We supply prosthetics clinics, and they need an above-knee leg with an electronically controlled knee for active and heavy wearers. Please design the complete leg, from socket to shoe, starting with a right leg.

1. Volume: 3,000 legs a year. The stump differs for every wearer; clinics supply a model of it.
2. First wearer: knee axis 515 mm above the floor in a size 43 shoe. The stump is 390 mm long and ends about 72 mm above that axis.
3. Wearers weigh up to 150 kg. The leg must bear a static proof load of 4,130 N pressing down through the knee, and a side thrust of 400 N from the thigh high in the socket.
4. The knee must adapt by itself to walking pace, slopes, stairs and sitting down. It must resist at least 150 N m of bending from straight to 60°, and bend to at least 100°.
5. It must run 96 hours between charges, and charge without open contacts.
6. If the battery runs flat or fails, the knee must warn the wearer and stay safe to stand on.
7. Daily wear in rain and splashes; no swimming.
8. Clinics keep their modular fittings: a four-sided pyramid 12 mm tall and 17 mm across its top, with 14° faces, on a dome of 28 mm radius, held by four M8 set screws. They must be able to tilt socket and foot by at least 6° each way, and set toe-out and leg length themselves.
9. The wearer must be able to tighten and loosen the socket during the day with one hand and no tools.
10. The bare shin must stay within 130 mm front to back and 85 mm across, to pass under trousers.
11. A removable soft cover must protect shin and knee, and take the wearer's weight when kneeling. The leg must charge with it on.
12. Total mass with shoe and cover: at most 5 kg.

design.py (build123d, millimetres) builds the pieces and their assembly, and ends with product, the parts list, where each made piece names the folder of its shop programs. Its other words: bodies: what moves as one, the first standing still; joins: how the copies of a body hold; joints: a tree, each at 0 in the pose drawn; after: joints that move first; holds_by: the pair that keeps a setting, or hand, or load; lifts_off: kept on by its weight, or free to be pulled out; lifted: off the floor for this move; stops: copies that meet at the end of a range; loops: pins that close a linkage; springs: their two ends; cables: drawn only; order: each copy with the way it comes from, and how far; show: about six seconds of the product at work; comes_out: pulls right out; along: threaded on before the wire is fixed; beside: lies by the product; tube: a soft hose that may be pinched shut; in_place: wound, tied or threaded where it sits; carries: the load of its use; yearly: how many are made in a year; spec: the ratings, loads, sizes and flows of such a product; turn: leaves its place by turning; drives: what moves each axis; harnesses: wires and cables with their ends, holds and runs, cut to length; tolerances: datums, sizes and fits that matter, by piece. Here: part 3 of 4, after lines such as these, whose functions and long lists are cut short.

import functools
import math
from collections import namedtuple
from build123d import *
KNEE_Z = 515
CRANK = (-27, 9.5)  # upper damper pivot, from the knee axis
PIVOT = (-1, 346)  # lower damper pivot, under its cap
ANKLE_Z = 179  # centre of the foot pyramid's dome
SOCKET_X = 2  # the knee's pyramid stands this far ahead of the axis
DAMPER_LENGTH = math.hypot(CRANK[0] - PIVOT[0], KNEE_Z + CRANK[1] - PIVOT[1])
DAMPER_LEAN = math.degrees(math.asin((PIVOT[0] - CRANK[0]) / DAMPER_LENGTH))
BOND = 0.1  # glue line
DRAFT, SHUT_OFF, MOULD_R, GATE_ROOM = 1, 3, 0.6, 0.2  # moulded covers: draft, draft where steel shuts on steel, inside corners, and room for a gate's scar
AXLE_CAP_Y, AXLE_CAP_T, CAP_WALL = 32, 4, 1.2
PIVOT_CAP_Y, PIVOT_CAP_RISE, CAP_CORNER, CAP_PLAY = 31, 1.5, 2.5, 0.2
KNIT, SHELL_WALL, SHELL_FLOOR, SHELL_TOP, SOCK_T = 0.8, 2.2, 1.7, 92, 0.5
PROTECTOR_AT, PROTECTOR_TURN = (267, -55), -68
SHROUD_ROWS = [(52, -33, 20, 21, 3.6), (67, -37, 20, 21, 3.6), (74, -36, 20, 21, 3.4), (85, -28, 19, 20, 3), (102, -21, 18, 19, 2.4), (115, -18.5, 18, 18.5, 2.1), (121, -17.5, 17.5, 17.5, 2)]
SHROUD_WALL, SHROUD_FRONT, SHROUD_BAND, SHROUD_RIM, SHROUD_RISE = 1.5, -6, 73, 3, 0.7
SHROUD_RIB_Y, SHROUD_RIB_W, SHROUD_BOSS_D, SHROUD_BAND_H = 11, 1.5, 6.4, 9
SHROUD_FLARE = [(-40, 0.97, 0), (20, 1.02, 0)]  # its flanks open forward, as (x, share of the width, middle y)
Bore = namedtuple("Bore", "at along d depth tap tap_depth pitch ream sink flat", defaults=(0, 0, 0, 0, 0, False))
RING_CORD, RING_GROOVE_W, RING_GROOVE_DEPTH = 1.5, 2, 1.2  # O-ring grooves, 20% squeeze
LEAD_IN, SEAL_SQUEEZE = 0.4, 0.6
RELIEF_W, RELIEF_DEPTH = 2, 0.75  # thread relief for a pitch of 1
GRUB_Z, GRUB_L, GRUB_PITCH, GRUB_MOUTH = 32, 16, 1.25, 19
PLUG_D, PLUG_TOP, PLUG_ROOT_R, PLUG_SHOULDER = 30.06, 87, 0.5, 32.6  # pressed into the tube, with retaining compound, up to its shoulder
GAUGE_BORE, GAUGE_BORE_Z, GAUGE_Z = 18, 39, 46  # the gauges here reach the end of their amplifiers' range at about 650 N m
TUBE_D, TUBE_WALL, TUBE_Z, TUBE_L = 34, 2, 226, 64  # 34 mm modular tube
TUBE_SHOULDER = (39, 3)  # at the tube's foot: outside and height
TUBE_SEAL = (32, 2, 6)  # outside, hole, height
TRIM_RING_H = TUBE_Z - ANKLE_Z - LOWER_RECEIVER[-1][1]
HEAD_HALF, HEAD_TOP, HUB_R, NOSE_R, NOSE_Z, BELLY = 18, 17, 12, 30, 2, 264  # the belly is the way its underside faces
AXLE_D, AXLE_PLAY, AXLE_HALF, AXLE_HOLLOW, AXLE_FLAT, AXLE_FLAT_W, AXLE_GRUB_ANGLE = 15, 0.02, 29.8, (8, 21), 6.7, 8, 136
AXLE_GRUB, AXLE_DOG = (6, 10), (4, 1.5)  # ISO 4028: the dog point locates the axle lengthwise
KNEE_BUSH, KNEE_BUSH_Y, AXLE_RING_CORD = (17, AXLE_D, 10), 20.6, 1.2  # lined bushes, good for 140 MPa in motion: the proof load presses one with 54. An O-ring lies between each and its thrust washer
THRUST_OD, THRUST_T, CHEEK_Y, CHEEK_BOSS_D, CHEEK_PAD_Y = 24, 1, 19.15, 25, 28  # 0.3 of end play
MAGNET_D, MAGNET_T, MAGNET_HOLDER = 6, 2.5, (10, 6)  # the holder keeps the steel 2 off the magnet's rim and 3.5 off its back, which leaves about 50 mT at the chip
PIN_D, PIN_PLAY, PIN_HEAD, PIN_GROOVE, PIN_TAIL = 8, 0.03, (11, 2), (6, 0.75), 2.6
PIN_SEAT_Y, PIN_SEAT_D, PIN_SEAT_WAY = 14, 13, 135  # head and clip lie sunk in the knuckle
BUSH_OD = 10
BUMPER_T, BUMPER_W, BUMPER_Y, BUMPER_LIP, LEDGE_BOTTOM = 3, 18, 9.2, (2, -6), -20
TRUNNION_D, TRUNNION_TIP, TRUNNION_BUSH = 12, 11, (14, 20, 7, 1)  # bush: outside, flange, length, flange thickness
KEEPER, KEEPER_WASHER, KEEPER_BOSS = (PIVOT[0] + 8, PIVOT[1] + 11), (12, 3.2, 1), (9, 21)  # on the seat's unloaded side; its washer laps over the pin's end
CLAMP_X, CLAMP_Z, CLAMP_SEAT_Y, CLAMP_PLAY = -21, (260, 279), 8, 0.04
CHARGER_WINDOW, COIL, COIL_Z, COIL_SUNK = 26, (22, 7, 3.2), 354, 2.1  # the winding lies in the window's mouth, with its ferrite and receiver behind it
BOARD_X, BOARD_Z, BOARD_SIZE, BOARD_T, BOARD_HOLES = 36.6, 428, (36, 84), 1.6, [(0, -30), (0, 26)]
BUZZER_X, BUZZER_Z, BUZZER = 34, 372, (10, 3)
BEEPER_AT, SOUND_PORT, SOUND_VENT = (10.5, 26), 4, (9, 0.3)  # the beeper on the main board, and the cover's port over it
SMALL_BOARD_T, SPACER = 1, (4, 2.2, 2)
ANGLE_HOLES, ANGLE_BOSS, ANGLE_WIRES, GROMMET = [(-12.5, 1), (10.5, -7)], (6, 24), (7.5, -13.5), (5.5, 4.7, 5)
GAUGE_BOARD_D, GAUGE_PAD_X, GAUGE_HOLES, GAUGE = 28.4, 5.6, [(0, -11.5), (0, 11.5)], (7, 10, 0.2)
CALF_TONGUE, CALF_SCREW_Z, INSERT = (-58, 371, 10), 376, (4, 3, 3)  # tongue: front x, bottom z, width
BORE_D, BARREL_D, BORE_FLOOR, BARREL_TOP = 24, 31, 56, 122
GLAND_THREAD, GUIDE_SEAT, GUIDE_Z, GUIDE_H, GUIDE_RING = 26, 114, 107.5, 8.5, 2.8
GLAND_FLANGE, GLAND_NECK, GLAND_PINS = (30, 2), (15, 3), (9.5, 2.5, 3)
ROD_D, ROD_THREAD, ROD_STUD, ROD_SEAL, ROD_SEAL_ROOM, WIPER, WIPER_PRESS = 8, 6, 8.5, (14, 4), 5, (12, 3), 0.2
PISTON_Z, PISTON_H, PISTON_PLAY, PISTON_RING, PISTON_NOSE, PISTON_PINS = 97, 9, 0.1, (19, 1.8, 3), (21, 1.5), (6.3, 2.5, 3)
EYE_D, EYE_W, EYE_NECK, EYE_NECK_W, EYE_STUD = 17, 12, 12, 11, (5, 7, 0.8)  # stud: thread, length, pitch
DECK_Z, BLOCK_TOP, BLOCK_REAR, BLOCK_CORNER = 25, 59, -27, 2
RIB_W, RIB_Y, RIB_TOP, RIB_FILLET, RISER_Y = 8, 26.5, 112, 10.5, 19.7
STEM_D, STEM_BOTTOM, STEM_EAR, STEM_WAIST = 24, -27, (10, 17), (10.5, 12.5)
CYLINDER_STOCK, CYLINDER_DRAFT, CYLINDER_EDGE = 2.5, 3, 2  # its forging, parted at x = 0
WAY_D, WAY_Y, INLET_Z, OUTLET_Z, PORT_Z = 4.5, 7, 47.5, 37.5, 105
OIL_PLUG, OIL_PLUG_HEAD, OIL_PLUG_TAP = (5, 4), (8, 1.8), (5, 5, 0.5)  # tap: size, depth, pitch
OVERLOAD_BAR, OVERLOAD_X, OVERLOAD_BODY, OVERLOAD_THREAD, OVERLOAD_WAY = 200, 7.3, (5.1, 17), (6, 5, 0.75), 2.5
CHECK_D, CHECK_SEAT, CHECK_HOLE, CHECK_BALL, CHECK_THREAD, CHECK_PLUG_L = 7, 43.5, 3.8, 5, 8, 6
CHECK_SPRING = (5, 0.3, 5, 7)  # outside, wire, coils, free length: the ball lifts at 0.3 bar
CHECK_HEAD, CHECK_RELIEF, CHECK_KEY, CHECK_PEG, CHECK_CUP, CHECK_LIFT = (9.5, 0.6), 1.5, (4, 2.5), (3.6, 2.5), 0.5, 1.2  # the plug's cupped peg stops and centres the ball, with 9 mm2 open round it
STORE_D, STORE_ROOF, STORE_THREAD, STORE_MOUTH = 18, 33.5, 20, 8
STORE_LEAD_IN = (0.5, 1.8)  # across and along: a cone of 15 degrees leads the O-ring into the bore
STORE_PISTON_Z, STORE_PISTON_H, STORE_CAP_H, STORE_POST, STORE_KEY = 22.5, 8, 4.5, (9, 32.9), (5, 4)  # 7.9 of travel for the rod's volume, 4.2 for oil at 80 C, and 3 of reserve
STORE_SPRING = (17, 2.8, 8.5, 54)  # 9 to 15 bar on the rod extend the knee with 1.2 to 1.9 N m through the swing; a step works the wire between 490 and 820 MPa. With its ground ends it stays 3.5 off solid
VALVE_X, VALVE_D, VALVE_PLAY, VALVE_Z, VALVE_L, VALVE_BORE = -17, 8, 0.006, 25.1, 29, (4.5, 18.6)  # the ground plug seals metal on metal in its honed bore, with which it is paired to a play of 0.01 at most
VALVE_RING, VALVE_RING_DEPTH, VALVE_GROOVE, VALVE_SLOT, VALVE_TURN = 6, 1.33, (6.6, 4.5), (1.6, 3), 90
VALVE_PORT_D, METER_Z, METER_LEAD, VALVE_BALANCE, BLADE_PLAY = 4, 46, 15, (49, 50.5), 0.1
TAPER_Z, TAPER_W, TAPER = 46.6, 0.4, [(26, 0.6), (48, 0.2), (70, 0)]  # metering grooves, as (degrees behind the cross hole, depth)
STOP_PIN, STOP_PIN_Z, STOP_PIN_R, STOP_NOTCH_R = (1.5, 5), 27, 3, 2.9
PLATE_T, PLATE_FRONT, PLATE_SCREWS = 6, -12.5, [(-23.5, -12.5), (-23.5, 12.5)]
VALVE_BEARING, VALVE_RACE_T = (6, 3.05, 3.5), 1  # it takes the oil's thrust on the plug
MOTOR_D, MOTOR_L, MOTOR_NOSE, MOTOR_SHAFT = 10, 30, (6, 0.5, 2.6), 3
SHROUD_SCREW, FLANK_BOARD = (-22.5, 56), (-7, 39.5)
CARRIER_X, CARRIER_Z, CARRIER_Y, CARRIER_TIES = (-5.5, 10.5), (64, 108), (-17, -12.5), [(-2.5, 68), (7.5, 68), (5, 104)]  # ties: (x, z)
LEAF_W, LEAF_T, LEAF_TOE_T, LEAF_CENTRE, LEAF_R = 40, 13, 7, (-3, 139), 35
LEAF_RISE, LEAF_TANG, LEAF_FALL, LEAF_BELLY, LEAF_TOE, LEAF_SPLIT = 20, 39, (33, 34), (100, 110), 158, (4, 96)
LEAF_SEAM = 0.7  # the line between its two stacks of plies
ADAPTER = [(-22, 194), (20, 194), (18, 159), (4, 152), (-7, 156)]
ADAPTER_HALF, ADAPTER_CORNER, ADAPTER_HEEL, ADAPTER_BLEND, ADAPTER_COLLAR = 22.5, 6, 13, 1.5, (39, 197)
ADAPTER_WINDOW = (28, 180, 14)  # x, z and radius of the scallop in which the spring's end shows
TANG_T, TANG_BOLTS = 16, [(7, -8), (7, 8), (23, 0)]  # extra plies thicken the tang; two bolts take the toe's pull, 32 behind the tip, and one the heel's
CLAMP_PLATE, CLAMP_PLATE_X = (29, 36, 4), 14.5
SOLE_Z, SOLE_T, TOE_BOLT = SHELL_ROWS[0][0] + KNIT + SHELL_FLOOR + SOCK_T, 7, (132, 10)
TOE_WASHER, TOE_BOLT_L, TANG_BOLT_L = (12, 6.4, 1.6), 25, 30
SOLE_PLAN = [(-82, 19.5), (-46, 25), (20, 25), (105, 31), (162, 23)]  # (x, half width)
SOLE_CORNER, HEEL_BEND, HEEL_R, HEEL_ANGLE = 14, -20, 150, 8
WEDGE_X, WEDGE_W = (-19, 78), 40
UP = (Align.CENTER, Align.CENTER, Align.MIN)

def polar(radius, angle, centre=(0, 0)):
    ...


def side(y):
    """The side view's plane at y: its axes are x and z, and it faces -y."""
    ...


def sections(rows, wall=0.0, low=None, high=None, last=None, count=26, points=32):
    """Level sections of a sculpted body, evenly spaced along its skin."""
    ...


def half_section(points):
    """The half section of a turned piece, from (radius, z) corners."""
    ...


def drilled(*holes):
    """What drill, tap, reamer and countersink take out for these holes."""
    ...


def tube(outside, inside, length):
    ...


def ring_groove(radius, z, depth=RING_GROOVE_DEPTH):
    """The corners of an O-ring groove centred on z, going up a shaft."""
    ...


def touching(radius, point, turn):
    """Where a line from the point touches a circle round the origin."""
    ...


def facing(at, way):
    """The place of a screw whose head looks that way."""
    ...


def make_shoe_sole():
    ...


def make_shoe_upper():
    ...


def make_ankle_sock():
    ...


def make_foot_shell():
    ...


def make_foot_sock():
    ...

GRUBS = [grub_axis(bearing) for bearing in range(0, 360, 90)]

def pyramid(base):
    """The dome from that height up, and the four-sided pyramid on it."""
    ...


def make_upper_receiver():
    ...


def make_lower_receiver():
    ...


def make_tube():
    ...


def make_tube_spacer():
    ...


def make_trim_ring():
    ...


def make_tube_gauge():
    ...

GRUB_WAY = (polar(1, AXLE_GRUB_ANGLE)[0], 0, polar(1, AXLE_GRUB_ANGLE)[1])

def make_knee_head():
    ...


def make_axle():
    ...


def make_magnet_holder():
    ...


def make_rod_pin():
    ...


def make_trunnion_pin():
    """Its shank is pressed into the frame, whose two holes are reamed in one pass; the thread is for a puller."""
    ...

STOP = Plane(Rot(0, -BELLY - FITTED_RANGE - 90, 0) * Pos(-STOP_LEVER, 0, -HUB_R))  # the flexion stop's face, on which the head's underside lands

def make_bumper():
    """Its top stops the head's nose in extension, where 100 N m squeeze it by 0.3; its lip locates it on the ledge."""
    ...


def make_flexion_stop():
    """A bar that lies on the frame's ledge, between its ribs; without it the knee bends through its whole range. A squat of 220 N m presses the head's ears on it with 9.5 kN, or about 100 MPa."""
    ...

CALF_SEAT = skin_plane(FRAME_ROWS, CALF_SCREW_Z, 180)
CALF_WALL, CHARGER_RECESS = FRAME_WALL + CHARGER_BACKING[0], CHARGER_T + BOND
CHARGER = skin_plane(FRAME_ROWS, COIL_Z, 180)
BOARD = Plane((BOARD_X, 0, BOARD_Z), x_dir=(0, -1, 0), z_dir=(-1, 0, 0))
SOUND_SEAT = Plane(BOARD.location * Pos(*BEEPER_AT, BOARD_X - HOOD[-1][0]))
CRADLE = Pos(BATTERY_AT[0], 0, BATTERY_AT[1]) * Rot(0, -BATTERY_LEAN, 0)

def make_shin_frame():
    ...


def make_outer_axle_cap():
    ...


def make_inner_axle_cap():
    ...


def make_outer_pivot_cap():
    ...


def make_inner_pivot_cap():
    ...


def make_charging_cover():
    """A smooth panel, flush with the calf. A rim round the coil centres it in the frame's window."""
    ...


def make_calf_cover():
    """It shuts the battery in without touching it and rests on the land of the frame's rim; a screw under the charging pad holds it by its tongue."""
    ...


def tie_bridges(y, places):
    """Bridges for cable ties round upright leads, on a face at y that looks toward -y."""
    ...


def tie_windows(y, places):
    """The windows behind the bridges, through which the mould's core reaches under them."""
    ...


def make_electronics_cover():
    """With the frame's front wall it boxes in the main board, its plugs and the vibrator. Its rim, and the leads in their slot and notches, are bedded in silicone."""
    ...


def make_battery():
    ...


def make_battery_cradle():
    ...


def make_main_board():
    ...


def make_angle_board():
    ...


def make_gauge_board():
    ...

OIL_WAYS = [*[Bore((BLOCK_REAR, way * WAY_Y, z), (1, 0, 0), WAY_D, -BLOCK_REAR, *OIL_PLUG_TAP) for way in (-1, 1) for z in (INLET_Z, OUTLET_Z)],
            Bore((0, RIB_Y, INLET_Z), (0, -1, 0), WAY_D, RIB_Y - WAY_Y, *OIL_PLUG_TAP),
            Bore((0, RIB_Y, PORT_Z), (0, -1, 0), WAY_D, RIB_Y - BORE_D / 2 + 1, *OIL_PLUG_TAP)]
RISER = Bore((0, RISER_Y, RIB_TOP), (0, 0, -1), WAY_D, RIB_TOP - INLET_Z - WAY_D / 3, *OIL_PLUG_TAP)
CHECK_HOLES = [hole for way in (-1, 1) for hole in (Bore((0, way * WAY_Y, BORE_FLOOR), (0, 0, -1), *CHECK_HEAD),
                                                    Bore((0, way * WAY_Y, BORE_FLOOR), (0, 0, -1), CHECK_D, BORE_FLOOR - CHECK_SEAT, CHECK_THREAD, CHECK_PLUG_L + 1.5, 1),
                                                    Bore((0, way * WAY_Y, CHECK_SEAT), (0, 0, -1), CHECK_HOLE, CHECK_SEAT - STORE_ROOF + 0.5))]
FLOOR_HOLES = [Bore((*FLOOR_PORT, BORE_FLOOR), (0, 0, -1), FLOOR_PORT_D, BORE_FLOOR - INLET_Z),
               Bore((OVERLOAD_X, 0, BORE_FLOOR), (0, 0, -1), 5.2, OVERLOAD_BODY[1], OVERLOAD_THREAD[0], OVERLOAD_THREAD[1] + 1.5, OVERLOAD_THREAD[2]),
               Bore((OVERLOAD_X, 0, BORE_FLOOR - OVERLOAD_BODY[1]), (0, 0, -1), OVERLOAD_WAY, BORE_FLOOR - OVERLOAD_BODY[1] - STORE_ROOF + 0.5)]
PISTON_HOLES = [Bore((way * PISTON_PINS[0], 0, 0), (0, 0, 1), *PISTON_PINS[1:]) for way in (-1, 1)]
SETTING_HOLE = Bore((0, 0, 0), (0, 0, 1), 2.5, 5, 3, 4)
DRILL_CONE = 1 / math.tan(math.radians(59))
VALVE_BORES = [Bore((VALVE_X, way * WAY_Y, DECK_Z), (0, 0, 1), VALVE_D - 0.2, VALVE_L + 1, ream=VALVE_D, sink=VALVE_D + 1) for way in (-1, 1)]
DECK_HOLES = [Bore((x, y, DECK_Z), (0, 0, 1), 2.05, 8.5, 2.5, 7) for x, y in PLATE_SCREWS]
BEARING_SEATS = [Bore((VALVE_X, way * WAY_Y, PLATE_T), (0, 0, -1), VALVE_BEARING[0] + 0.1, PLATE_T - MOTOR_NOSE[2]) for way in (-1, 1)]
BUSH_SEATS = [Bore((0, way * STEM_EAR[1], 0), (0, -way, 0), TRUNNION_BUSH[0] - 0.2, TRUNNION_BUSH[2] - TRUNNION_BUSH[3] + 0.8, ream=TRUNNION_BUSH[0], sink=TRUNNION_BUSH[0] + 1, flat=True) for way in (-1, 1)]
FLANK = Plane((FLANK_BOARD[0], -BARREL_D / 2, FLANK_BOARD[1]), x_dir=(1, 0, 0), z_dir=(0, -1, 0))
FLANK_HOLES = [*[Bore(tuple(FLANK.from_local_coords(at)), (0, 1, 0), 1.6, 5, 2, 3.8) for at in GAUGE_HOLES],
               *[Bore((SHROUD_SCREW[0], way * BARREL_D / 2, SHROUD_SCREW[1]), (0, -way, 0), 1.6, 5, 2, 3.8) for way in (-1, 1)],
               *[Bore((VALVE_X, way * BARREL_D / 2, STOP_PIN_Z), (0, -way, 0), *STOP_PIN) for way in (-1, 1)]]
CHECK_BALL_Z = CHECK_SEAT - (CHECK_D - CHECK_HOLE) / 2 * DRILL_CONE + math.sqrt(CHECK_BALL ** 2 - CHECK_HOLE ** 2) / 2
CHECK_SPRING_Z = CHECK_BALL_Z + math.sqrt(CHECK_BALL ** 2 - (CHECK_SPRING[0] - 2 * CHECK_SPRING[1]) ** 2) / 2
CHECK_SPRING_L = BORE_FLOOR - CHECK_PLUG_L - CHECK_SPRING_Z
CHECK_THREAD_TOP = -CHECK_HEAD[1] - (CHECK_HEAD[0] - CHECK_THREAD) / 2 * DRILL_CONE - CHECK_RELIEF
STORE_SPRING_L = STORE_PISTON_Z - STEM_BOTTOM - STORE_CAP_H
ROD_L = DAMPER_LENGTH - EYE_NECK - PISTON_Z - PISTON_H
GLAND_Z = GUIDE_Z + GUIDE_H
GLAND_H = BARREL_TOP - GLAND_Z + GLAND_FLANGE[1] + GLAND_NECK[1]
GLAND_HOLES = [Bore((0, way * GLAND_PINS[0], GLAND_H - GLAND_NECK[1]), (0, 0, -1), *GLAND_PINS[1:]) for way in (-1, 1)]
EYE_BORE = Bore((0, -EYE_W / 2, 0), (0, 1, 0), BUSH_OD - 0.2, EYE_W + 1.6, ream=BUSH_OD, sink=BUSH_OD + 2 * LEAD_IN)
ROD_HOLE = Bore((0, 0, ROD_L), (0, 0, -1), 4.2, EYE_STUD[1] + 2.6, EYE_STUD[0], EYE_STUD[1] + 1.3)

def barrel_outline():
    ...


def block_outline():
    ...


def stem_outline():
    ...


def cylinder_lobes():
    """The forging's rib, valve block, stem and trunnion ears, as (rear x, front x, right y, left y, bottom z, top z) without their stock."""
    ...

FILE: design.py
def cylinder_forging():
    stock = CYLINDER_STOCK
    with BuildPart() as forging:
        with Locations((0, 0, DECK_Z - 2 * stock)):
            Cylinder(BARREL_D / 2 + stock, BARREL_TOP - DECK_Z + 4 * stock, align=UP)
        with BuildSketch(Plane.YZ):
            with Locations((0, DECK_Z - stock + 0.2)):
                Rectangle(2 * BARREL_D, BARREL_TOP - DECK_Z + 2 * stock - 0.2, align=(Align.CENTER, Align.MIN))
        extrude(amount=BARREL_D, both=True, taper=CYLINDER_DRAFT, mode=Mode.INTERSECT)
        for rear, front, right, left, bottom, top in cylinder_lobes():
            for reach in (rear - stock, front + stock):
                with BuildPart() as lobe:
                    with BuildSketch(Plane.YZ):
                        with Locations((right - stock, bottom - stock)):
                            RectangleRounded(left - right + 2 * stock, top - bottom + 2 * stock, 2 * CYLINDER_EDGE, align=Align.MIN)
                    extrude(amount=reach, taper=CYLINDER_DRAFT)
                    fillet(lobe.edges().group_by(Axis.X)[0 if reach < 0 else -1], CYLINDER_EDGE)
    return forging.part


def make_cylinder():
    with BuildPart() as cylinder:
        extrude(Pos(Z=STEM_BOTTOM) * stem_outline(), amount=DECK_Z - STEM_BOTTOM, dir=(0, 0, 1))
        with Locations(*[(0, way * (STEM_WAIST[1] + 5), z) for way in (-1, 1) for z in (STEM_WAIST[0], -STEM_WAIST[0] - DECK_Z)]):
            Box(2 * STEM_D, 10, DECK_Z, align=UP, mode=Mode.SUBTRACT)
        extrude(Pos(Z=DECK_Z) * block_outline(), amount=BLOCK_TOP - DECK_Z, dir=(0, 0, 1))
        extrude(Pos(Z=BLOCK_TOP) * barrel_outline(), amount=RIB_TOP - BLOCK_TOP, dir=(0, 0, 1))
        with Locations((0, 0, RIB_TOP)):
            Cylinder(BARREL_D / 2, BARREL_TOP - RIB_TOP, align=UP)
        for mouth, way, thread, depth, d, floor in ((BARREL_TOP, -1, GLAND_THREAD, BARREL_TOP - GUIDE_SEAT, BORE_D, BORE_FLOOR), (STEM_BOTTOM, 1, STORE_THREAD, STORE_MOUTH, STORE_D, STORE_ROOF)):
            add(drilled(Bore((0, 0, mouth), (0, 0, way), thread - 1, depth, thread, depth - 1.6, flat=True),
                        Bore((0, 0, mouth + way * depth), (0, 0, way), d, abs(floor - mouth) - depth, sink=d + 2 * LEAD_IN, flat=True)), mode=Mode.SUBTRACT)
        r, start = STORE_D / 2, STEM_BOTTOM + STORE_MOUTH
        revolve(half_section([(0, start), (r + STORE_LEAD_IN[0], start), (r, start + STORE_LEAD_IN[1]), (0, start + STORE_LEAD_IN[1])]), Axis.Z, mode=Mode.SUBTRACT)
        for holes in (VALVE_BORES, CHECK_HOLES, OIL_WAYS[:4], OIL_WAYS[4:], FLOOR_HOLES, [RISER], DECK_HOLES, BUSH_SEATS, FLANK_HOLES):
            add(drilled(*holes), mode=Mode.SUBTRACT)
    return cylinder.part

def make_piston():
    r, (root, low, wide) = (BORE_D - PISTON_PLAY) / 2, PISTON_RING
    step = PISTON_H - PISTON_NOSE[1]
    with BuildPart() as piston:  # its stepped top keeps the port open at full extension
        revolve(half_section([(ROD_THREAD / 2, 0), (r, 0), (r, low), (root / 2, low), (root / 2, low + wide), (r, low + wide), (r, step - LEAD_IN), (r - LEAD_IN, step), (PISTON_NOSE[0] / 2, step), (PISTON_NOSE[0] / 2, PISTON_H), (ROD_THREAD / 2, PISTON_H)]), Axis.Z)
        add(drilled(*PISTON_HOLES), mode=Mode.SUBTRACT)  # a pin spanner here, against the eye's flats, tightens both of the rod's threads
    return piston.part


def make_piston_rod():
    r, stud, neck = (ROD_D - PIN_PLAY) / 2, ROD_THREAD / 2, ROD_THREAD / 2 - RELIEF_DEPTH
    with BuildPart() as rod:
        revolve(half_section([(0, -ROD_STUD), (neck, -ROD_STUD), (stud, RELIEF_DEPTH - ROD_STUD), (stud, -RELIEF_W), (neck, -RELIEF_W), (neck, 0), (r - 0.2, 0), (r, 1), (r, ROD_L - 1), (r - 0.2, ROD_L), (0, ROD_L)]), Axis.Z)
        add(drilled(ROD_HOLE), mode=Mode.SUBTRACT)
    return rod.part


def eye_outline():
    with BuildSketch() as outline:
        with BuildLine():
            left, right = (-EYE_NECK_W / 2, -EYE_NECK), (EYE_NECK_W / 2, -EYE_NECK)
            neck = Polyline(touching(EYE_D / 2, left, -1), left, right, touching(EYE_D / 2, right, 1))
            ThreePointArc(neck @ 1, (0, EYE_D / 2), neck @ 0)
        make_face()
    return outline.sketch


def eye_stud():
    d, length, pitch = EYE_STUD
    r, neck, tip, relief = d / 2, d / 2 - RELIEF_DEPTH * pitch, -EYE_NECK - length, -EYE_NECK - RELIEF_W * pitch
    with BuildPart() as stud:
        revolve(half_section([(0, tip), (neck, tip), (r, tip + r - neck), (r, relief), (neck, relief), (neck, -EYE_NECK), (0, -EYE_NECK)]), Axis.Z)
    return stud.part


def make_rod_eye():
    """Its stud screws into the rod, whose end thrusts on its solid neck, so that the bush is backed all round."""
    with BuildPart() as eye:
        extrude(Plane.XZ * eye_outline(), amount=EYE_W / 2, both=True)
        add(eye_stud())
        add(drilled(EYE_BORE), mode=Mode.SUBTRACT)
    return eye.part


def make_rod_guide():
    r, seat, hole = BORE_D / 2 - 0.02, GUIDE_SEAT - GUIDE_Z, (ROD_D + 0.2) / 2
    lip = r + LEAD_IN
    with BuildPart() as guide:
        revolve(half_section([(hole, 0), (r - 1, 0), (r, 1), *ring_groove(r, GUIDE_RING), (r, seat - LEAD_IN), (lip, seat), (lip, GUIDE_H), (ROD_SEAL[0] / 2, GUIDE_H), (ROD_SEAL[0] / 2, GUIDE_H - ROD_SEAL_ROOM), (hole, GUIDE_H - ROD_SEAL_ROOM)]), Axis.Z)
    return guide.part


def make_gland_nut():
    r, seat, top = GLAND_THREAD / 2, BARREL_TOP - GLAND_Z, GLAND_H - GLAND_NECK[1]
    with BuildPart() as nut:
        revolve(half_section([(BUSH_OD / 2, 0), (r - RELIEF_DEPTH, 0), (r, RELIEF_DEPTH), (r, seat - RELIEF_W), (r - RELIEF_DEPTH, seat - RELIEF_W), (r - RELIEF_DEPTH, seat), (GLAND_FLANGE[0] / 2, seat), (GLAND_FLANGE[0] / 2, top - LEAD_IN),
                              (GLAND_FLANGE[0] / 2 - LEAD_IN, top), (GLAND_NECK[0] / 2, top), (GLAND_NECK[0] / 2, GLAND_H), (WIPER[0] / 2, GLAND_H), (WIPER[0] / 2, GLAND_H - WIPER[1]), (BUSH_OD / 2, GLAND_H - WIPER[1])]), Axis.Z)
        add(drilled(*GLAND_HOLES), mode=Mode.SUBTRACT)  # for a pin spanner
    return nut.part


def make_reservoir_piston():
    r = (STORE_D - PISTON_PLAY) / 2
    with BuildPart() as piston:
        revolve(half_section([(0, 0), (r, 0), *ring_groove(r, STORE_PISTON_H / 2), (r, STORE_PISTON_H - LEAD_IN), (r - LEAD_IN, STORE_PISTON_H), (0, STORE_PISTON_H)]), Axis.Z)
        add(drilled(SETTING_HOLE), mode=Mode.SUBTRACT)  # for the rod that holds it at its depth during filling
    return piston.part


def make_reservoir_cap():
    r, post, top = STORE_THREAD / 2, STORE_POST[0] / 2, STORE_CAP_H + STORE_POST[1]
    with BuildPart() as cap:  # its post guides the spring and stops the piston; the hole vents the spring's room
        revolve(half_section([(STORE_KEY[0] / 2, 0), (r, 0), (r, STORE_CAP_H - RELIEF_DEPTH), (r - RELIEF_DEPTH, STORE_CAP_H), (post, STORE_CAP_H), (post, top - LEAD_IN), (post - LEAD_IN, top), (STORE_KEY[0] / 2, top)]), Axis.Z)
        with BuildSketch():
            RegularPolygon(STORE_KEY[0] / 2 + 0.03, 6, major_radius=False)
        extrude(amount=STORE_KEY[1], mode=Mode.SUBTRACT)
    return cap.part


def make_reservoir_spring():
    with BuildPart() as spring:
        add(tube(STORE_SPRING[0], STORE_SPRING[0] - 2 * STORE_SPRING[1], STORE_SPRING_L))
    return spring.part


def make_check_spring():
    with BuildPart() as spring:
        add(tube(CHECK_SPRING[0], CHECK_SPRING[0] - 2 * CHECK_SPRING[1], CHECK_SPRING_L))
    return spring.part


def make_check_plug():
    """Its head seats in the drill's cone, and so sets the ball's lift."""
    head, r, peg, cup, (key, deep) = CHECK_HEAD[0] / 2 - 0.1, CHECK_THREAD / 2, CHECK_PEG[0] / 2, CHECK_PEG[1] / 2, CHECK_KEY
    seat = lambda radius: -CHECK_HEAD[1] - (CHECK_HEAD[0] / 2 - radius) * DRILL_CONE
    neck, tip = r - RELIEF_DEPTH, CHECK_BALL_Z + CHECK_LIFT + math.sqrt(CHECK_BALL ** 2 / 4 - cup ** 2) - BORE_FLOOR
    with BuildPart() as plug:
        revolve(half_section([(0, tip), (peg, tip), (peg, -CHECK_PLUG_L), (r - LEAD_IN, -CHECK_PLUG_L), (r, LEAD_IN - CHECK_PLUG_L), (r, CHECK_THREAD_TOP), (neck, CHECK_THREAD_TOP),
                              (neck, seat(r)), (r, seat(r)), (head, seat(head)), (head, 0), (0, 0)]), Axis.Z)
        add(drilled(Bore((0, 0, tip), (0, 0, 1), 2 * cup, CHECK_CUP), Bore((0, 0, 0), (0, 0, -1), key, deep + 0.5)), mode=Mode.SUBTRACT)
        with BuildSketch():
            RegularPolygon(key / 2 + 0.03, 6, major_radius=False)
        extrude(amount=-deep, mode=Mode.SUBTRACT)
    return plug.part


def make_lead_carrier():
    """It carries the motors' plug, and the ties that take the pull off both of the damper's leads."""
    with BuildPart() as carrier:
        with BuildSketch(side(CARRIER_Y[1])):
            with Locations((CARRIER_X[0], CARRIER_Z[0])):
                Rectangle(CARRIER_X[1] - CARRIER_X[0], CARRIER_Z[1] - CARRIER_Z[0], align=Align.MIN)
        extrude(amount=CARRIER_Y[1] - CARRIER_Y[0], taper=DRAFT)
        Cylinder(BARREL_D / 2 + BOND, BARREL_TOP, align=UP, mode=Mode.SUBTRACT)
        add(tie_bridges(CARRIER_Y[0], CARRIER_TIES))
        add(tie_windows(CARRIER_Y[0], CARRIER_TIES), mode=Mode.SUBTRACT)
    return carrier.part


METER_BEARING = VALVE_TURN / 2 + METER_LEAD
VALVE_PORTS = [Bore((*polar(VALVE_D / 2 + 0.2, METER_BEARING), z - VALVE_Z), (*polar(-1, METER_BEARING), 0), VALVE_PORT_D, VALVE_D + 1) for z in (METER_Z, OUTLET_Z)]
TAPER_FLOORS = [[polar((VALVE_D - VALVE_PLAY) / 2 - depth, METER_BEARING + turn - behind) for behind, depth in TAPER] for turn in (0, 180)]
NOTCH_ENDS = (270 - VALVE_TURN / 2, 270 + VALVE_TURN / 2)


def make_valve():
    """A hollow plug. Its upper cross hole meters the swing, up to 43 degrees; two tapering grooves then meter the stance, and shut at 86. The lower cross hole always drains.
    Under 100 N m the knee yields at 100 degrees a second with the plug at 58, and at 25 with it at 76. Each move ends toward shut, which takes up the backlash of gear and blade, and the O-ring's drag keeps the setting.
    The top groove leads the inlet's pressure round to the far side, so that the load doesn't press the plug against its bore."""
    r, root = (VALVE_D - VALVE_PLAY) / 2, VALVE_GROOVE[0] / 2
    grooves = [(x, z - VALVE_Z) for low, high in ((OUTLET_Z - VALVE_GROOVE[1] / 2, OUTLET_Z + VALVE_GROOVE[1] / 2), VALVE_BALANCE) for x, z in ((r, low), (root, low), (root, high), (r, high))]
    with BuildPart() as valve:
        revolve(half_section([(0, 0), (r, 0), *ring_groove(r, VALVE_RING, VALVE_RING_DEPTH), *grooves, (r, VALVE_L - LEAD_IN), (r - LEAD_IN, VALVE_L), (0, VALVE_L)]), Axis.Z)
        add(drilled(Bore((0, 0, VALVE_L), (0, 0, -1), *VALVE_BORE)), mode=Mode.SUBTRACT)
        add(drilled(*VALVE_PORTS), mode=Mode.SUBTRACT)
        for floor in TAPER_FLOORS:
            with BuildSketch(Plane.XY.offset(TAPER_Z - VALVE_Z)):
                with BuildLine():
                    ThreePointArc(*floor)
                    Polyline(floor[2], Vector(floor[2]) * 1.5, Vector(floor[0]) * 1.5, floor[0])
                make_face()
            extrude(amount=TAPER_W / 2, both=True, mode=Mode.SUBTRACT)
        Box(VALVE_D, *VALVE_SLOT, align=UP, mode=Mode.SUBTRACT)
        with BuildSketch():  # notch for the stop pin, on which the motor finds its zero
            with BuildLine():
                floor = CenterArc((0, 0), STOP_NOTCH_R, NOTCH_ENDS[0], VALVE_TURN)
                Polyline(floor @ 1, polar(VALVE_D, NOTCH_ENDS[1]), polar(VALVE_D, NOTCH_ENDS[0]), floor @ 0)
            make_face()
            offset(amount=STOP_PIN[0] / 2)
        extrude(amount=VALVE_SLOT[1], dir=(0, 0, 1), mode=Mode.SUBTRACT)
    return valve.part


def make_motor_plate():
    with BuildPart() as plate:
        with BuildSketch():
            with Locations(((BLOCK_REAR + PLATE_FRONT) / 2, 0)):
                RectangleRounded(PLATE_FRONT - BLOCK_REAR, BARREL_D, BLOCK_CORNER)
            with Locations((VALVE_X, -WAY_Y), (VALVE_X, WAY_Y)):
                Circle(MOTOR_NOSE[0] / 2, mode=Mode.SUBTRACT)
            with Locations(*PLATE_SCREWS):
                Circle(2.7 / 2, mode=Mode.SUBTRACT)
        extrude(amount=PLATE_T)
        add(drilled(*BEARING_SEATS), mode=Mode.SUBTRACT)
    return plate.part


def make_valve_motor():
    with BuildPart() as motor:
        revolve(half_section([(0, -MOTOR_L), (MOTOR_D / 2, -MOTOR_L), (MOTOR_D / 2, 0), (MOTOR_NOSE[0] / 2, 0), (MOTOR_NOSE[0] / 2, MOTOR_NOSE[2]), (MOTOR_SHAFT / 2 + 0.02, MOTOR_NOSE[2]), (MOTOR_SHAFT / 2 + 0.02, -4), (0, -4)]), Axis.Z)
    return motor.part


def make_motor_shaft():
    with BuildPart() as shaft:
        Cylinder(MOTOR_SHAFT / 2, PLATE_T + VALVE_SLOT[1] - 0.2, align=UP)
        Box(MOTOR_SHAFT, VALVE_SLOT[0] - BLADE_PLAY, 20, mode=Mode.INTERSECT)
        with Locations((0, 0, -3.95)):
            Cylinder(MOTOR_SHAFT / 2, PLATE_T + 3.85, align=UP)
    return shaft.part


SHROUD_HOLES = [Bore((SHROUD_SCREW[0], way * (BARREL_D / 2 + 8), SHROUD_SCREW[1]), (0, -way, 0), d, depth, flat=True) for way in (-1, 1) for d, depth in ((4.3, 6), (2.3, 8))]


def shroud(wall=0.0, low=None, high=None, count=16):
    return sections(SHROUD_ROWS, wall, low, high, SHROUD_FLARE, count)


def shroud_reach():
    """What the damper's cover spans, seen from the side; its upper and lower edges have draft."""
    low, top, rear, foot = SHROUD_ROWS[0][0] + 0.1, SHROUD_ROWS[-1][0] - 0.1, -60, SHROUD_SCREW[0] + 4
    rise = math.tan(math.radians(SHUT_OFF))
    with BuildPart() as reach:
        with BuildSketch(Plane.XZ):
            Polygon((rear, low + (foot - rear) * rise), (foot, low), (foot, BLOCK_TOP - 2), (SHROUD_FRONT, BLOCK_TOP + 1), (SHROUD_FRONT, top), (rear, top - (SHROUD_FRONT - rear) * rise), align=None)
        extrude(amount=50, both=True)
    return reach.part


def make_damper_cover():
    low, top = SHROUD_ROWS[0][0], SHROUD_ROWS[-1][0]
    with BuildPart() as room:
        loft(shroud(SHROUD_WALL, low - 0.5, top + 0.5))
        with BuildSketch(mode=Mode.PRIVATE) as boss:  # the screws' bosses run back into the wall
            with Locations(SHROUD_SCREW):
                Circle(SHROUD_BOSS_D / 2)
                Trapezoid(SHROUD_BOSS_D + 20 * math.tan(math.radians(DRAFT)), 10, 90 - DRAFT, rotation=-90, align=(Align.CENTER, Align.MAX))
        for way in (-1, 1):
            add(extrude(side(way * BARREL_D / 2) * boss.sketch, 12, dir=(0, way, 0), mode=Mode.PRIVATE).rotate(Axis((BLOCK_REAR + BLOCK_CORNER, way * BARREL_D / 2, 0), (0, 0, way)), DRAFT), mode=Mode.SUBTRACT)
    with BuildPart() as ribs:
        with Locations((0, -SHROUD_RIB_Y), (0, SHROUD_RIB_Y)):
            Box(40, SHROUD_RIB_W, top, align=(Align.MAX, Align.CENTER, Align.MIN))
        loft(shroud(0.2 - SHROUD_RISE, SHROUD_BAND, top - 1, 12), mode=Mode.INTERSECT)
    with BuildPart() as band:
        with BuildSketch(Plane.YZ):
            with Locations((0, SHROUD_BAND - 2)):
                Rectangle(2 * BARREL_D, SHROUD_BAND_H)
        extrude(amount=-45, taper=DRAFT)
        loft(shroud(-SHROUD_RISE, SHROUD_BAND - 7, SHROUD_BAND + 3, 5), mode=Mode.INTERSECT)
    with BuildPart() as cover:
        loft(shroud())
        add(band.part)
        loft(shroud(-SHROUD_RISE, top - SHROUD_RIM, top, 3))  # rim
        add(ribs.part)
        add(room.part, mode=Mode.SUBTRACT)
        add(shroud_reach(), mode=Mode.INTERSECT)
        add(drilled(*SHROUD_HOLES), mode=Mode.SUBTRACT)
    return cover.part


# ---- Foot: bought whole, and joined to the leg by its standard pyramid alone
# Both springs are carbon laminate, good for 1200 MPa: a step of 1760 N bends them with about 300, and 4130 N on toe or heel with about 750.
# In the clamp the plies, good for 60 to 80 MPa, are sheared with 20 by a step and with 48 by 4130 N on the toe. The bolts are of class 12.9.
TANG_AT = polar(LEAF_R + LEAF_T / 2, 90 + LEAF_RISE, LEAF_CENTRE)
TANG = Plane(Pos(TANG_AT[0], 0, TANG_AT[1]) * Rot(0, -LEAF_RISE, 0))  # the top face of the main spring's tang
TANG_HOLES = [Bore(tuple(TANG.from_local_coords(at)), tuple(-TANG.z_dir), 6.4, TANG_T + 1) for at in TANG_BOLTS]
ADAPTER_HOLES = [Bore(hole.at, tuple(TANG.z_dir), 5, 13.1, 6, 11.5) for hole in TANG_HOLES]
TOE_Z = SOLE_Z + SOLE_T
TOE_HOLES = [Bore((TOE_BOLT[0], way * TOE_BOLT[1], TOE_Z + LEAF_TOE_T + 0.5), (0, 0, -1), 6.4, LEAF_TOE_T + 1.5) for way in (-1, 1)]
SOLE_HOLES = [Bore((TOE_BOLT[0], way * TOE_BOLT[1], 0), (0, 0, 1), 6.4, SOLE_T + 1, sink=13.4) for way in (-1, 1)]


def leaf_face(k):
    """The main spring's outer (0) or inner (1) face: the ends of its tang, bow, shank, belly and toe."""
    r, fall, belly, toe = LEAF_R + LEAF_T / 2 - k * LEAF_T, LEAF_FALL[k], LEAF_BELLY[k], TOE_Z + k * LEAF_TOE_T
    tighter = k * (TANG_T - LEAF_T) / (1 + math.cos(math.radians(LEAF_RISE + fall)))  # the inner bow runs into the thicker tang
    bow, shank = polar(r - tighter, 90 + LEAF_RISE, polar(tighter, 270 - fall, LEAF_CENTRE)), polar(r, 270 - fall, LEAF_CENTRE)
    tip, low = polar(LEAF_TANG, LEAF_RISE, TANG_AT), toe + belly * (1 - math.cos(math.radians(fall)))
    knee = (shank[0] + (shank[1] - low) / math.tan(math.radians(fall)), low)
    return [(tip[0], tip[1] - k * TANG_T / math.cos(math.radians(LEAF_RISE))), bow, shank, knee, (knee[0] + belly * math.sin(math.radians(fall)), toe), (LEAF_TOE, toe)]


def leaf_outline():
    with BuildSketch() as outline:
        with BuildLine():
            for k in (0, 1):
                p = leaf_face(k)
                tang = Line(p[0], p[1])
                TangentArc(p[1], p[2], tangent=tang % 1)
                Line(p[2], p[3])
                RadiusArc(p[3], p[4], -LEAF_BELLY[k])
                Line(p[4], p[5])
            for end in (0, -1):
                Line(leaf_face(0)[end], leaf_face(1)[end])
        make_face()
    return outline.sketch


def make_main_spring():
    with BuildPart() as spring:
        extrude(Plane.XZ * leaf_outline(), amount=LEAF_W / 2, both=True)
        with BuildSketch():
            with Locations((LEAF_TOE, 0)):
                SlotCenterToCenter(2 * (LEAF_TOE - LEAF_SPLIT[1]), LEAF_SPLIT[0])
        extrude(amount=SHELL_TOP, mode=Mode.SUBTRACT)
        with BuildSketch(side(-LEAF_W / 2), side(LEAF_W / 2)):
            with BuildLine(mode=Mode.PRIVATE) as seam:
                CenterArc(LEAF_CENTRE, LEAF_R, 90 + LEAF_RISE, 180 - LEAF_RISE - LEAF_FALL[1])
            SlotArc(seam.edge(), LEAF_SEAM)
        extrude(amount=LEAF_SEAM / 2, both=True, mode=Mode.SUBTRACT)
        add(drilled(*TANG_HOLES, *TOE_HOLES), mode=Mode.SUBTRACT)
    return spring.part


def sole_plan(grow=0.0):
    with BuildSketch() as plan:
        Polygon(*[(x, -y) for x, y in SOLE_PLAN], *SOLE_PLAN[::-1], align=None)
        fillet(plan.vertices(), SOLE_CORNER)
        if grow:
            offset(amount=grow)
    return plan.sketch


def sole_outline():
    """The sole spring in the flat."""
    with BuildSketch() as outline:
        add(sole_plan())
        with Locations((SOLE_PLAN[-1][0], 0)):
            SlotCenterToCenter(2 * (SOLE_PLAN[-1][0] - LEAF_SPLIT[1]), LEAF_SPLIT[0], mode=Mode.SUBTRACT)
    return outline.sketch


def make_sole_spring():
    bend, roll = math.radians(HEEL_ANGLE) * (HEEL_R + SOLE_T / 2), Axis((HEEL_BEND, 0, HEEL_R + SOLE_T), (0, 1, 0))
    with BuildPart() as heel:
        extrude(Pos(bend, 0) * sole_outline(), amount=SOLE_T)
        split(bisect_by=Plane.YZ.offset(HEEL_BEND), keep=Keep.BOTTOM)
    with BuildPart() as spring:
        extrude(sole_outline(), amount=SOLE_T)
        split(bisect_by=Plane.YZ.offset(HEEL_BEND))
        revolve(spring.faces().sort_by(Axis.X)[0], roll, HEEL_ANGLE)
        add(heel.part.rotate(roll, HEEL_ANGLE))
        add(drilled(*SOLE_HOLES), mode=Mode.SUBTRACT)
    return spring.part


def make_heel_wedge():
    p = leaf_face(0)
    with BuildPart() as wedge:
        with BuildSketch():
            with BuildLine():
                RadiusArc(p[3], p[4], -LEAF_BELLY[0])
                Polyline(p[4], (p[2][0], TOE_Z), p[2], p[3])
            make_face()
            with Locations((sum(WEDGE_X) / 2, TOE_Z)):
                Rectangle(WEDGE_X[1] - WEDGE_X[0], 200, mode=Mode.INTERSECT)
        extrude(amount=WEDGE_W, dir=(0, 0, 1))
    return wedge.part


def adapter_outline():
    with BuildSketch() as outline:
        Polygon(*ADAPTER[::-1], align=None)
        fillet(outline.vertices().sort_by(Axis.Y)[:3], ADAPTER_CORNER)
        with Locations(ADAPTER_WINDOW[:2]):
            Circle(ADAPTER_WINDOW[2], mode=Mode.SUBTRACT)
    return outline.sketch


def adapter_plan():
    with BuildSketch() as plan:
        with Locations((ADAPTER[0][0], 0)):
            Rectangle(2 * ADAPTER_HALF, 2 * ADAPTER_HALF, align=(Align.MIN, Align.CENTER))
        fillet(plan.vertices().group_by(Axis.X)[0], ADAPTER_HEEL)
    return plan.sketch


def make_foot_adapter():
    with BuildPart() as deck:
        extrude(adapter_plan(), amount=ADAPTER[0][1])
        fillet(deck.edges().group_by(Axis.Z)[-1], ADAPTER_BLEND)
    with BuildPart() as adapter:
        extrude(Plane.XZ * adapter_outline(), amount=ADAPTER_HALF, both=True)
        fillet([edge for cheek in adapter.faces().filter_by(Axis.Y) for edge in cheek.edges().sort_by(Axis.Z)[:7]], ADAPTER_BLEND)  # round the cheeks, up to the scallop
        add(deck.part, mode=Mode.INTERSECT)
        with Locations((0, 0, ADAPTER[0][1])):
            Cylinder(ADAPTER_COLLAR[0] / 2, ADAPTER_COLLAR[1] - ADAPTER[0][1], align=UP)
        with Locations((0, 0, ANKLE_Z)):
            add(pyramid(ADAPTER_COLLAR[1] - ANKLE_Z))
        with BuildSketch(TANG):
            Rectangle(120, LEAF_W + 0.2)
        extrude(amount=-50, mode=Mode.SUBTRACT)
        add(drilled(*ADAPTER_HOLES), mode=Mode.SUBTRACT)
    return adapter.part


def make_clamp_plate():
    with BuildPart() as plate:
        with BuildSketch():
            with Locations((CLAMP_PLATE_X, 0)):
                RectangleRounded(*CLAMP_PLATE[:2], 3)
            with Locations(*TANG_BOLTS):
                Circle(TANG_HOLES[0].d / 2, mode=Mode.SUBTRACT)
        extrude(amount=CLAMP_PLATE[2])
    return plate.part


# ---- Standard parts
def screw(outline, key, top, depth):
    with BuildPart() as part:
        revolve(half_section(outline), Axis.Z)
        with BuildSketch(Plane.XY.offset(top)):
            RegularPolygon(key / 2, 6, major_radius=False)
        extrude(amount=-depth, mode=Mode.SUBTRACT)
    return part.part


def shank(d, length):
    return [(0, -length), (0.4 * d, -length), (d / 2, 0.1 * d - length)]


def make_cap_screw(d, length):
    head, key = {2: (3.8, 1.5), 2.5: (4.5, 2), 5: (8.5, 4), 6: (10, 5)}[d]
    return screw([*shank(d, length), (d / 2, 0), (head / 2, 0), (head / 2, 0.9 * d), (head / 2 - 0.1 * d, d), (0, d)], key, d, 0.55 * d)


def make_sunk_screw(d, length):
    return screw([*shank(d, length), (d / 2, -0.62 * d), (1.12 * d, 0), (0, 0)], {3: 2, 6: 4}[d], 0, 0.44 * d)


def make_pan_screw(d, length):
    return screw([*shank(d, length), (d / 2, 0), (d, 0), (d, 0.45 * d), (0.6 * d, 0.8 * d), (0, 0.8 * d)], 0.6 * d, 0.8 * d, 0.5 * d)  # its recess is a cross


def make_button_screw(d, length):
    return screw([*shank(d, length), (d / 2, 0), (0.95 * d, 0), (0.95 * d, 0.1 * d), (0.72 * d, 0.36 * d), (0.42 * d, 0.55 * d), (0, 0.55 * d)], 2 * d / 3, 0.55 * d, 0.35 * d)


def make_set_screw(d, length):
    return screw([*shank(d, length), (d / 2, 0), (0, 0)], d / 2, 0, 0.39 * length)


def make_axle_screw():
    (d, length), (dog, long) = AXLE_GRUB, AXLE_DOG
    return screw([(0, -length), (dog / 2, -length), (dog / 2, long - length), *shank(d, length - long)[1:], (d / 2, 0), (0, 0)], d / 2, 0, 3.5)


def make_oil_plug():
    head, high = OIL_PLUG_HEAD
    return screw([*shank(*OIL_PLUG), (OIL_PLUG[0] / 2, 0), (head / 2, 0), (head / 2, high - LEAD_IN), (head / 2 - LEAD_IN, high), (0, high)], 2.5, high, 2.5)  # the O-ring under its head is left out


def make_overload_valve():
    (d, length), (size, threaded, _), way = OVERLOAD_BODY, OVERLOAD_THREAD, OVERLOAD_WAY / 2
    return screw([(0, 3 - length), (way, 3 - length), (way, -length - (d / 2 - way) * DRILL_CONE), (d / 2, -length), (d / 2, -threaded), (size / 2, LEAD_IN - threaded), (size / 2, 0), (0, 0)], size / 2, 0, 3)


def make_toe_nut():
    with BuildPart() as nut:
        with BuildSketch():
            RegularPolygon(5, 6, major_radius=False)
            Circle(3, mode=Mode.SUBTRACT)
        extrude(amount=5.2)
        revolve(half_section([(3, 5.2), (4.7, 5.2), (4, 7), (3, 7)]), Axis.Z)
    return nut.part


def make_insert():
    outside, thread, length = INSERT
    with BuildPart() as insert:
        revolve(half_section([(thread / 2, 0), (outside / 2, 0), (outside / 2, -length), (thread / 2, -length)]), Axis.Z)
    return insert.part


def make_e_clip():
    with BuildPart() as clip:
        add(tube(12, PIN_GROOVE[0], 0.7))
        with Locations((5, 0)):
            Box(10, 4, 2, mode=Mode.SUBTRACT)
    return clip.part


def make_o_ring(bore, cord=RING_CORD):
    with BuildPart() as ring:
        Torus((bore + cord) / 2, cord / 2)
    return ring.part


def make_ball():
    with BuildPart() as ball:
        Sphere(CHECK_BALL / 2)
    return ball.part


def make_flat_gauge():
    with BuildPart() as gauge:
        Box(*GAUGE, align=UP)
    return gauge.part


def make_flanged_bush():
    outside, flange, length, thick = TRUNNION_BUSH
    r, end = TRUNNION_D / 2, thick - length
    with BuildPart() as bush:
        revolve(half_section([(r, end), (outside / 2 - 0.2, end), (outside / 2, end + 0.6), (outside / 2, 0), (flange / 2, 0), (flange / 2, thick), (r + 0.6, thick), (r, 0.4)]), Axis.Z)
    return bush.part


def make_rod_seal():
    r, (out, h) = ROD_D / 2, (ROD_SEAL[0] / 2, ROD_SEAL[1])
    middle = (r + out) / 2
    with BuildPart() as seal:
        revolve(half_section([(r + 0.2, 0), (out - 0.2, 0), (out, 0.8 * h), (out - 0.4, h), (middle + 0.6, h), (middle, 0.55 * h), (middle - 0.6, h), (r + 0.4, h), (r, 0.8 * h)]), Axis.Z)
    return seal.part


# ---- Places
KNEE = Pos(0, 0, KNEE_Z)
TOP_DOME, FOOT_DOME = Pos(SOCKET_X, 0, KNEE_Z), Pos(0, 0, ANKLE_Z)
DAMPER = Pos(PIVOT[0], 0, PIVOT[1]) * Rot(0, -DAMPER_LEAN, 0)
OUTWARD = {-1: Rot(90, 0, 0), 1: Rot(-90, 0, 0)}  # turns z toward that side
ANGLE_BOARD = KNEE * Pos(0, -AXLE_CAP_Y - SMALL_BOARD_T) * OUTWARD[1]
COIL_SEAT = CHARGER.offset(-COIL_SUNK).location
GAUGE_SEATS = [FOOT_DOME * Pos(Z=PLUG_TOP), DAMPER * FLANK.location]
MOMENT_GAUGE = DAMPER * Pos(0, -STEM_WAIST[1], (STEM_WAIST[0] + DECK_Z) / 2) * OUTWARD[-1]
VALVES = [DAMPER * Pos(VALVE_X, way * WAY_Y) for way in (-1, 1)]
PLUGS = [valve * Rot(0, 0, turn - VALVE_TURN / 2) for valve, turn in zip(VALVES, (0, 180))]
CHECKS = [DAMPER * Pos(0, way * WAY_Y) for way in (-1, 1)]
BESIDE = Pos(*PROTECTOR_AT) * Rot(0, 0, PROTECTOR_TURN)
SIDES = (-1, 1)


def point(place, x=0.0, y=0.0, z=0.0):
    return list((place * Pos(x, y, z)).position)


def way_of(place, x=0, y=0, z=0):
    return list((place * Pos(x, y, z)).position - place.position)


if __name__ == "__main__":
    assembly = Compound(children=[
        make_shoe_sole(),  # Shoe sole-1
        make_shoe_upper(),  # Shoe upper-1
        make_ankle_sock(),  # Ankle sock-1
        make_foot_shell(),  # Foot shell-1
        make_foot_sock(),  # Foot sock-1
        Pos(Z=SOLE_Z) * make_sole_spring(),  # Sole spring-1
        make_main_spring(),  # Main spring-1
        side(WEDGE_W / 2).location * make_heel_wedge(),  # Heel wedge-1
        *[facing((TOE_BOLT[0], way * TOE_BOLT[1], SOLE_Z), (0, 0, -1)) * make_sunk_screw(6, TOE_BOLT_L) for way in SIDES],  # Toe bolt
        *[Pos(TOE_BOLT[0], way * TOE_BOLT[1], TOE_Z + LEAF_TOE_T) * tube(*TOE_WASHER) for way in SIDES],  # Toe washer
        *[Pos(TOE_BOLT[0], way * TOE_BOLT[1], TOE_Z + LEAF_TOE_T + TOE_WASHER[2]) * make_toe_nut() for way in SIDES],  # Toe nut
        make_foot_adapter(),  # Foot adapter-1
        TANG.location * Pos(Z=-TANG_T - CLAMP_PLATE[2]) * make_clamp_plate(),  # Clamp plate-1
        *[TANG.location * Pos(*at, -TANG_T - CLAMP_PLATE[2]) * Rot(180, 0, 0) * make_cap_screw(6, TANG_BOLT_L) for at in TANG_BOLTS],  # Adapter bolt
        FOOT_DOME * make_lower_receiver(),  # Lower receiver-1
        *[dome * facing(a.position + a.direction * GRUB_L, a.direction) * make_set_screw(8, GRUB_L) for dome in (FOOT_DOME, TOP_DOME) for a in GRUBS],  # Alignment screw
        Pos(Z=TUBE_Z - TRIM_RING_H) * make_trim_ring(),  # Trim ring-1
        Pos(Z=TUBE_Z) * make_tube(),  # Tube-1
        Pos(Z=TUBE_Z + TUBE_SHOULDER[1]) * make_tube_spacer(),  # Tube spacer-1
        Pos(Z=TUBE_Z + TUBE_L - TUBE_SEAL[2]) * tube(*TUBE_SEAL),  # Tube seal-1
        *[FOOT_DOME * Pos(Z=GAUGE_Z - GAUGE[1] / 2) * Rot(0, 0, turn) * make_tube_gauge() for turn in (0, 180)],  # Ankle gauge
        *[seat * Pos(Z=SPACER[2]) * make_gauge_board() for seat in GAUGE_SEATS],  # Gauge board
        *[seat * Pos(*at) * tube(*SPACER) for seat in GAUGE_SEATS for at in GAUGE_HOLES],  # Board spacer
        *[seat * Pos(*at, SPACER[2] + SMALL_BOARD_T) * make_cap_screw(2, 6) for seat in GAUGE_SEATS for at in GAUGE_HOLES],  # Gauge board screw
        MOMENT_GAUGE * make_flat_gauge(),  # Moment gauge-1
        make_shin_frame(),  # Shin frame-1
        *[Pos(CLAMP_X, CLAMP_SEAT_Y, z) * OUTWARD[1] * make_cap_screw(5, 20) for z in CLAMP_Z],  # Clamp screw

        *[KNEE * OUTWARD[way] * Pos(Z=KNEE_BUSH_Y) * tube(*KNEE_BUSH) for way in SIDES],  # Knee bush
        *[KNEE * OUTWARD[way] * Pos(Z=(CHEEK_Y + KNEE_BUSH_Y) / 2) * make_o_ring(AXLE_D, AXLE_RING_CORD) for way in SIDES],  # Axle O-ring
        *[KNEE * OUTWARD[way] * Pos(Z=HEAD_HALF) * tube(THRUST_OD, AXLE_D + 0.2, THRUST_T) for way in SIDES],  # Thrust washer
        *[KNEE * side(way * BUMPER_Y + BUMPER_W / 2).location * make_bumper() for way in SIDES],  # Bumper
        KNEE * STOP.location * make_flexion_stop(),  # Flexion stop-1
        KNEE * STOP.location * make_button_screw(3, 12),  # Flexion stop screw-1
        KNEE * make_knee_head(),  # Knee head-1
        KNEE * OUTWARD[-1] * Rot(0, 0, AXLE_GRUB_ANGLE) * make_axle(),  # Axle-1
        KNEE * facing(Vector(GRUB_WAY) * (AXLE_FLAT + AXLE_GRUB[1] - AXLE_DOG[1]), GRUB_WAY) * make_axle_screw(),  # Axle screw-1
        KNEE * OUTWARD[-1] * Pos(Z=AXLE_HALF - MAGNET_HOLDER[1]) * make_magnet_holder(),  # Magnet holder-1
        KNEE * OUTWARD[-1] * Pos(Z=AXLE_HALF - MAGNET_T) * tube(MAGNET_D, 0, MAGNET_T),  # Angle magnet-1
        KNEE * OUTWARD[-1] * Pos(*ANGLE_WIRES, AXLE_CAP_Y - GROMMET[2]) * tube(*GROMMET),  # Grommet-1
        ANGLE_BOARD * make_angle_board(),  # Angle board-1
        *[KNEE * OUTWARD[-1] * Pos(*at, AXLE_CAP_Y + SMALL_BOARD_T) * make_pan_screw(2, 5) for at in ANGLE_HOLES],  # Angle board screw
        make_outer_axle_cap(),  # Outer axle cap-1
        make_inner_axle_cap(),  # Inner axle cap-1
        make_outer_pivot_cap(),  # Outer pivot cap-1
        make_inner_pivot_cap(),  # Inner pivot cap-1
        BOARD.location * make_main_board(),  # Main board-1
        *[BOARD.location * Pos(*at, BOARD_T) * make_cap_screw(2.5, 6) for at in BOARD_HOLES],  # Main board screw
        facing((BUZZER_X, 0, BUZZER_Z), (-1, 0, 0)) * tube(BUZZER[0], 0, BUZZER[1]),  # Vibrator-1
        make_electronics_cover(),  # Electronics cover-1
        SOUND_SEAT * Cylinder(SOUND_VENT[0] / 2, SOUND_VENT[1], align=UP),  # Sound vent-1
        make_battery_cradle(),  # Battery cradle-1
        CRADLE * make_battery(),  # Battery-1
        make_calf_cover(),  # Calf cover-1
        make_charging_cover(),  # Charging cover-1
        COIL_SEAT * Pos(Z=-COIL[2]) * tube(*COIL),  # Charging coil-1
        COIL_SEAT * Rot(180, 0, 0) * tube(MAGNET_D, 0, 3),  # Charger magnet-1
        CALF_SEAT.location * Pos(Z=-CHARGER_RECESS - 0.19) * make_sunk_screw(3, 6),  # Calf cover screw-1
        CALF_SEAT.location * Pos(Z=-CALF_WALL - BOND) * make_insert(),  # Calf cover insert-1
        DAMPER * make_cylinder(),  # Cylinder-1
        *[DAMPER * OUTWARD[way] * Pos(Z=STEM_EAR[1]) * make_flanged_bush() for way in SIDES],  # Trunnion bush
        *[DAMPER * OUTWARD[way] * make_trunnion_pin() for way in SIDES],  # Trunnion pin
        *[Pos(KEEPER[0], way * PIVOT_CAP_Y, KEEPER[1]) * OUTWARD[way] * tube(*KEEPER_WASHER) for way in SIDES],  # Keeper washer
        *[Pos(KEEPER[0], way * (PIVOT_CAP_Y + KEEPER_WASHER[2]), KEEPER[1]) * OUTWARD[way] * make_button_screw(3, 6) for way in SIDES],  # Keeper screw
        *[DAMPER * facing(hole.at, -Vector(hole.along)) * make_oil_plug() for hole in (*OIL_WAYS, RISER)],  # Oil plug
        *[check * Pos(Z=CHECK_BALL_Z) * make_ball() for check in CHECKS],  # Check ball
        *[check * Pos(Z=CHECK_SPRING_Z) * make_check_spring() for check in CHECKS],  # Check spring
        *[check * Pos(Z=BORE_FLOOR) * make_check_plug() for check in CHECKS],  # Check plug
        DAMPER * Pos(OVERLOAD_X, 0, BORE_FLOOR) * make_overload_valve(),  # Overload valve-1
        DAMPER * Pos(Z=STORE_PISTON_Z) * make_reservoir_piston(),  # Reservoir piston-1
        DAMPER * Pos(Z=STORE_PISTON_Z + STORE_PISTON_H / 2) * make_o_ring(STORE_D - 2 * RING_CORD),  # Reservoir O-ring-1
        DAMPER * Pos(Z=STEM_BOTTOM + STORE_CAP_H) * make_reservoir_spring(),  # Reservoir spring-1
        DAMPER * Pos(Z=STEM_BOTTOM) * make_reservoir_cap(),  # Reservoir cap-1
        DAMPER * Pos(Z=PISTON_Z) * make_piston(),  # Piston-1
        DAMPER * Pos(Z=PISTON_Z + PISTON_RING[1] + 0.05) * tube(BORE_D + SEAL_SQUEEZE, PISTON_RING[0], PISTON_RING[2] - 0.1),  # Piston seal-1
        DAMPER * Pos(Z=PISTON_Z + PISTON_H) * make_piston_rod(),  # Piston rod-1
        DAMPER * Pos(Z=DAMPER_LENGTH) * make_rod_eye(),  # Rod eye-1
        DAMPER * Pos(0, EYE_W / 2, DAMPER_LENGTH) * OUTWARD[-1] * tube(BUSH_OD, PIN_D, EYE_W),  # Eye bush-1
        KNEE * Pos(CRANK[0], -PIN_SEAT_Y, CRANK[1]) * OUTWARD[1] * make_rod_pin(),  # Rod pin-1
        KNEE * Pos(CRANK[0], PIN_SEAT_Y + 0.12, CRANK[1]) * OUTWARD[1] * Rot(0, 0, 180 - PIN_SEAT_WAY) * make_e_clip(),  # Pin clip-1
        DAMPER * Pos(Z=GUIDE_Z) * make_rod_guide(),  # Rod guide-1
        DAMPER * Pos(Z=GUIDE_Z + GUIDE_RING) * make_o_ring(BORE_D - 2 * RING_CORD),  # Guide O-ring-1
        DAMPER * Pos(Z=GLAND_Z) * Rot(180, 0, 0) * make_rod_seal(),  # Rod seal-1
        DAMPER * Pos(Z=GLAND_Z) * make_gland_nut(),  # Gland nut-1
        DAMPER * Pos(Z=GLAND_Z) * tube(BUSH_OD, ROD_D, 8),  # Rod bush-1
        DAMPER * Pos(Z=GLAND_Z + GLAND_H - WIPER[1]) * tube(WIPER[0] + WIPER_PRESS, ROD_D, WIPER[1]),  # Wiper-1
        *[plug * Pos(Z=VALVE_Z) * make_valve() for plug in PLUGS],  # Valve
        *[valve * Pos(Z=STOP_PIN_Z) * OUTWARD[way] * Pos(Z=STOP_PIN_R) * tube(STOP_PIN[0], 0.6 * STOP_PIN[0], STOP_PIN[1]) for valve, way in zip(VALVES, SIDES)],  # Valve stop pin
        *[valve * Pos(Z=VALVE_Z + VALVE_RING) * make_o_ring(5.5) for valve in VALVES],  # Valve O-ring
        *[valve * Pos(Z=VALVE_Z - VALVE_BEARING[2]) * tube(*VALVE_BEARING[:2], VALVE_BEARING[2] - VALVE_RACE_T) for valve in VALVES],  # Valve bearing
        *[valve * Pos(Z=VALVE_Z - VALVE_RACE_T) * tube(*VALVE_BEARING[:2], VALVE_RACE_T) for valve in VALVES],  # Valve bearing race
        DAMPER * Pos(Z=DECK_Z - PLATE_T) * make_motor_plate(),  # Motor plate-1
        *[DAMPER * facing((*at, DECK_Z - PLATE_T), (0, 0, -1)) * make_cap_screw(2.5, 12) for at in PLATE_SCREWS],  # Motor plate screw
        *[valve * Pos(Z=DECK_Z - PLATE_T) * make_valve_motor() for valve in VALVES],  # Valve motor
        *[plug * Pos(Z=DECK_Z - PLATE_T) * make_motor_shaft() for plug in PLUGS],  # Motor shaft
        DAMPER * make_damper_cover(),  # Damper cover-1
        *[DAMPER * Pos(SHROUD_SCREW[0], way * (BARREL_D / 2 + 2), SHROUD_SCREW[1]) * OUTWARD[way] * make_cap_screw(2, 5) for way in SIDES],  # Damper cover screw
        DAMPER * make_lead_carrier(),  # Lead carrier-1
        TOP_DOME * make_upper_receiver(),  # Upper receiver-1
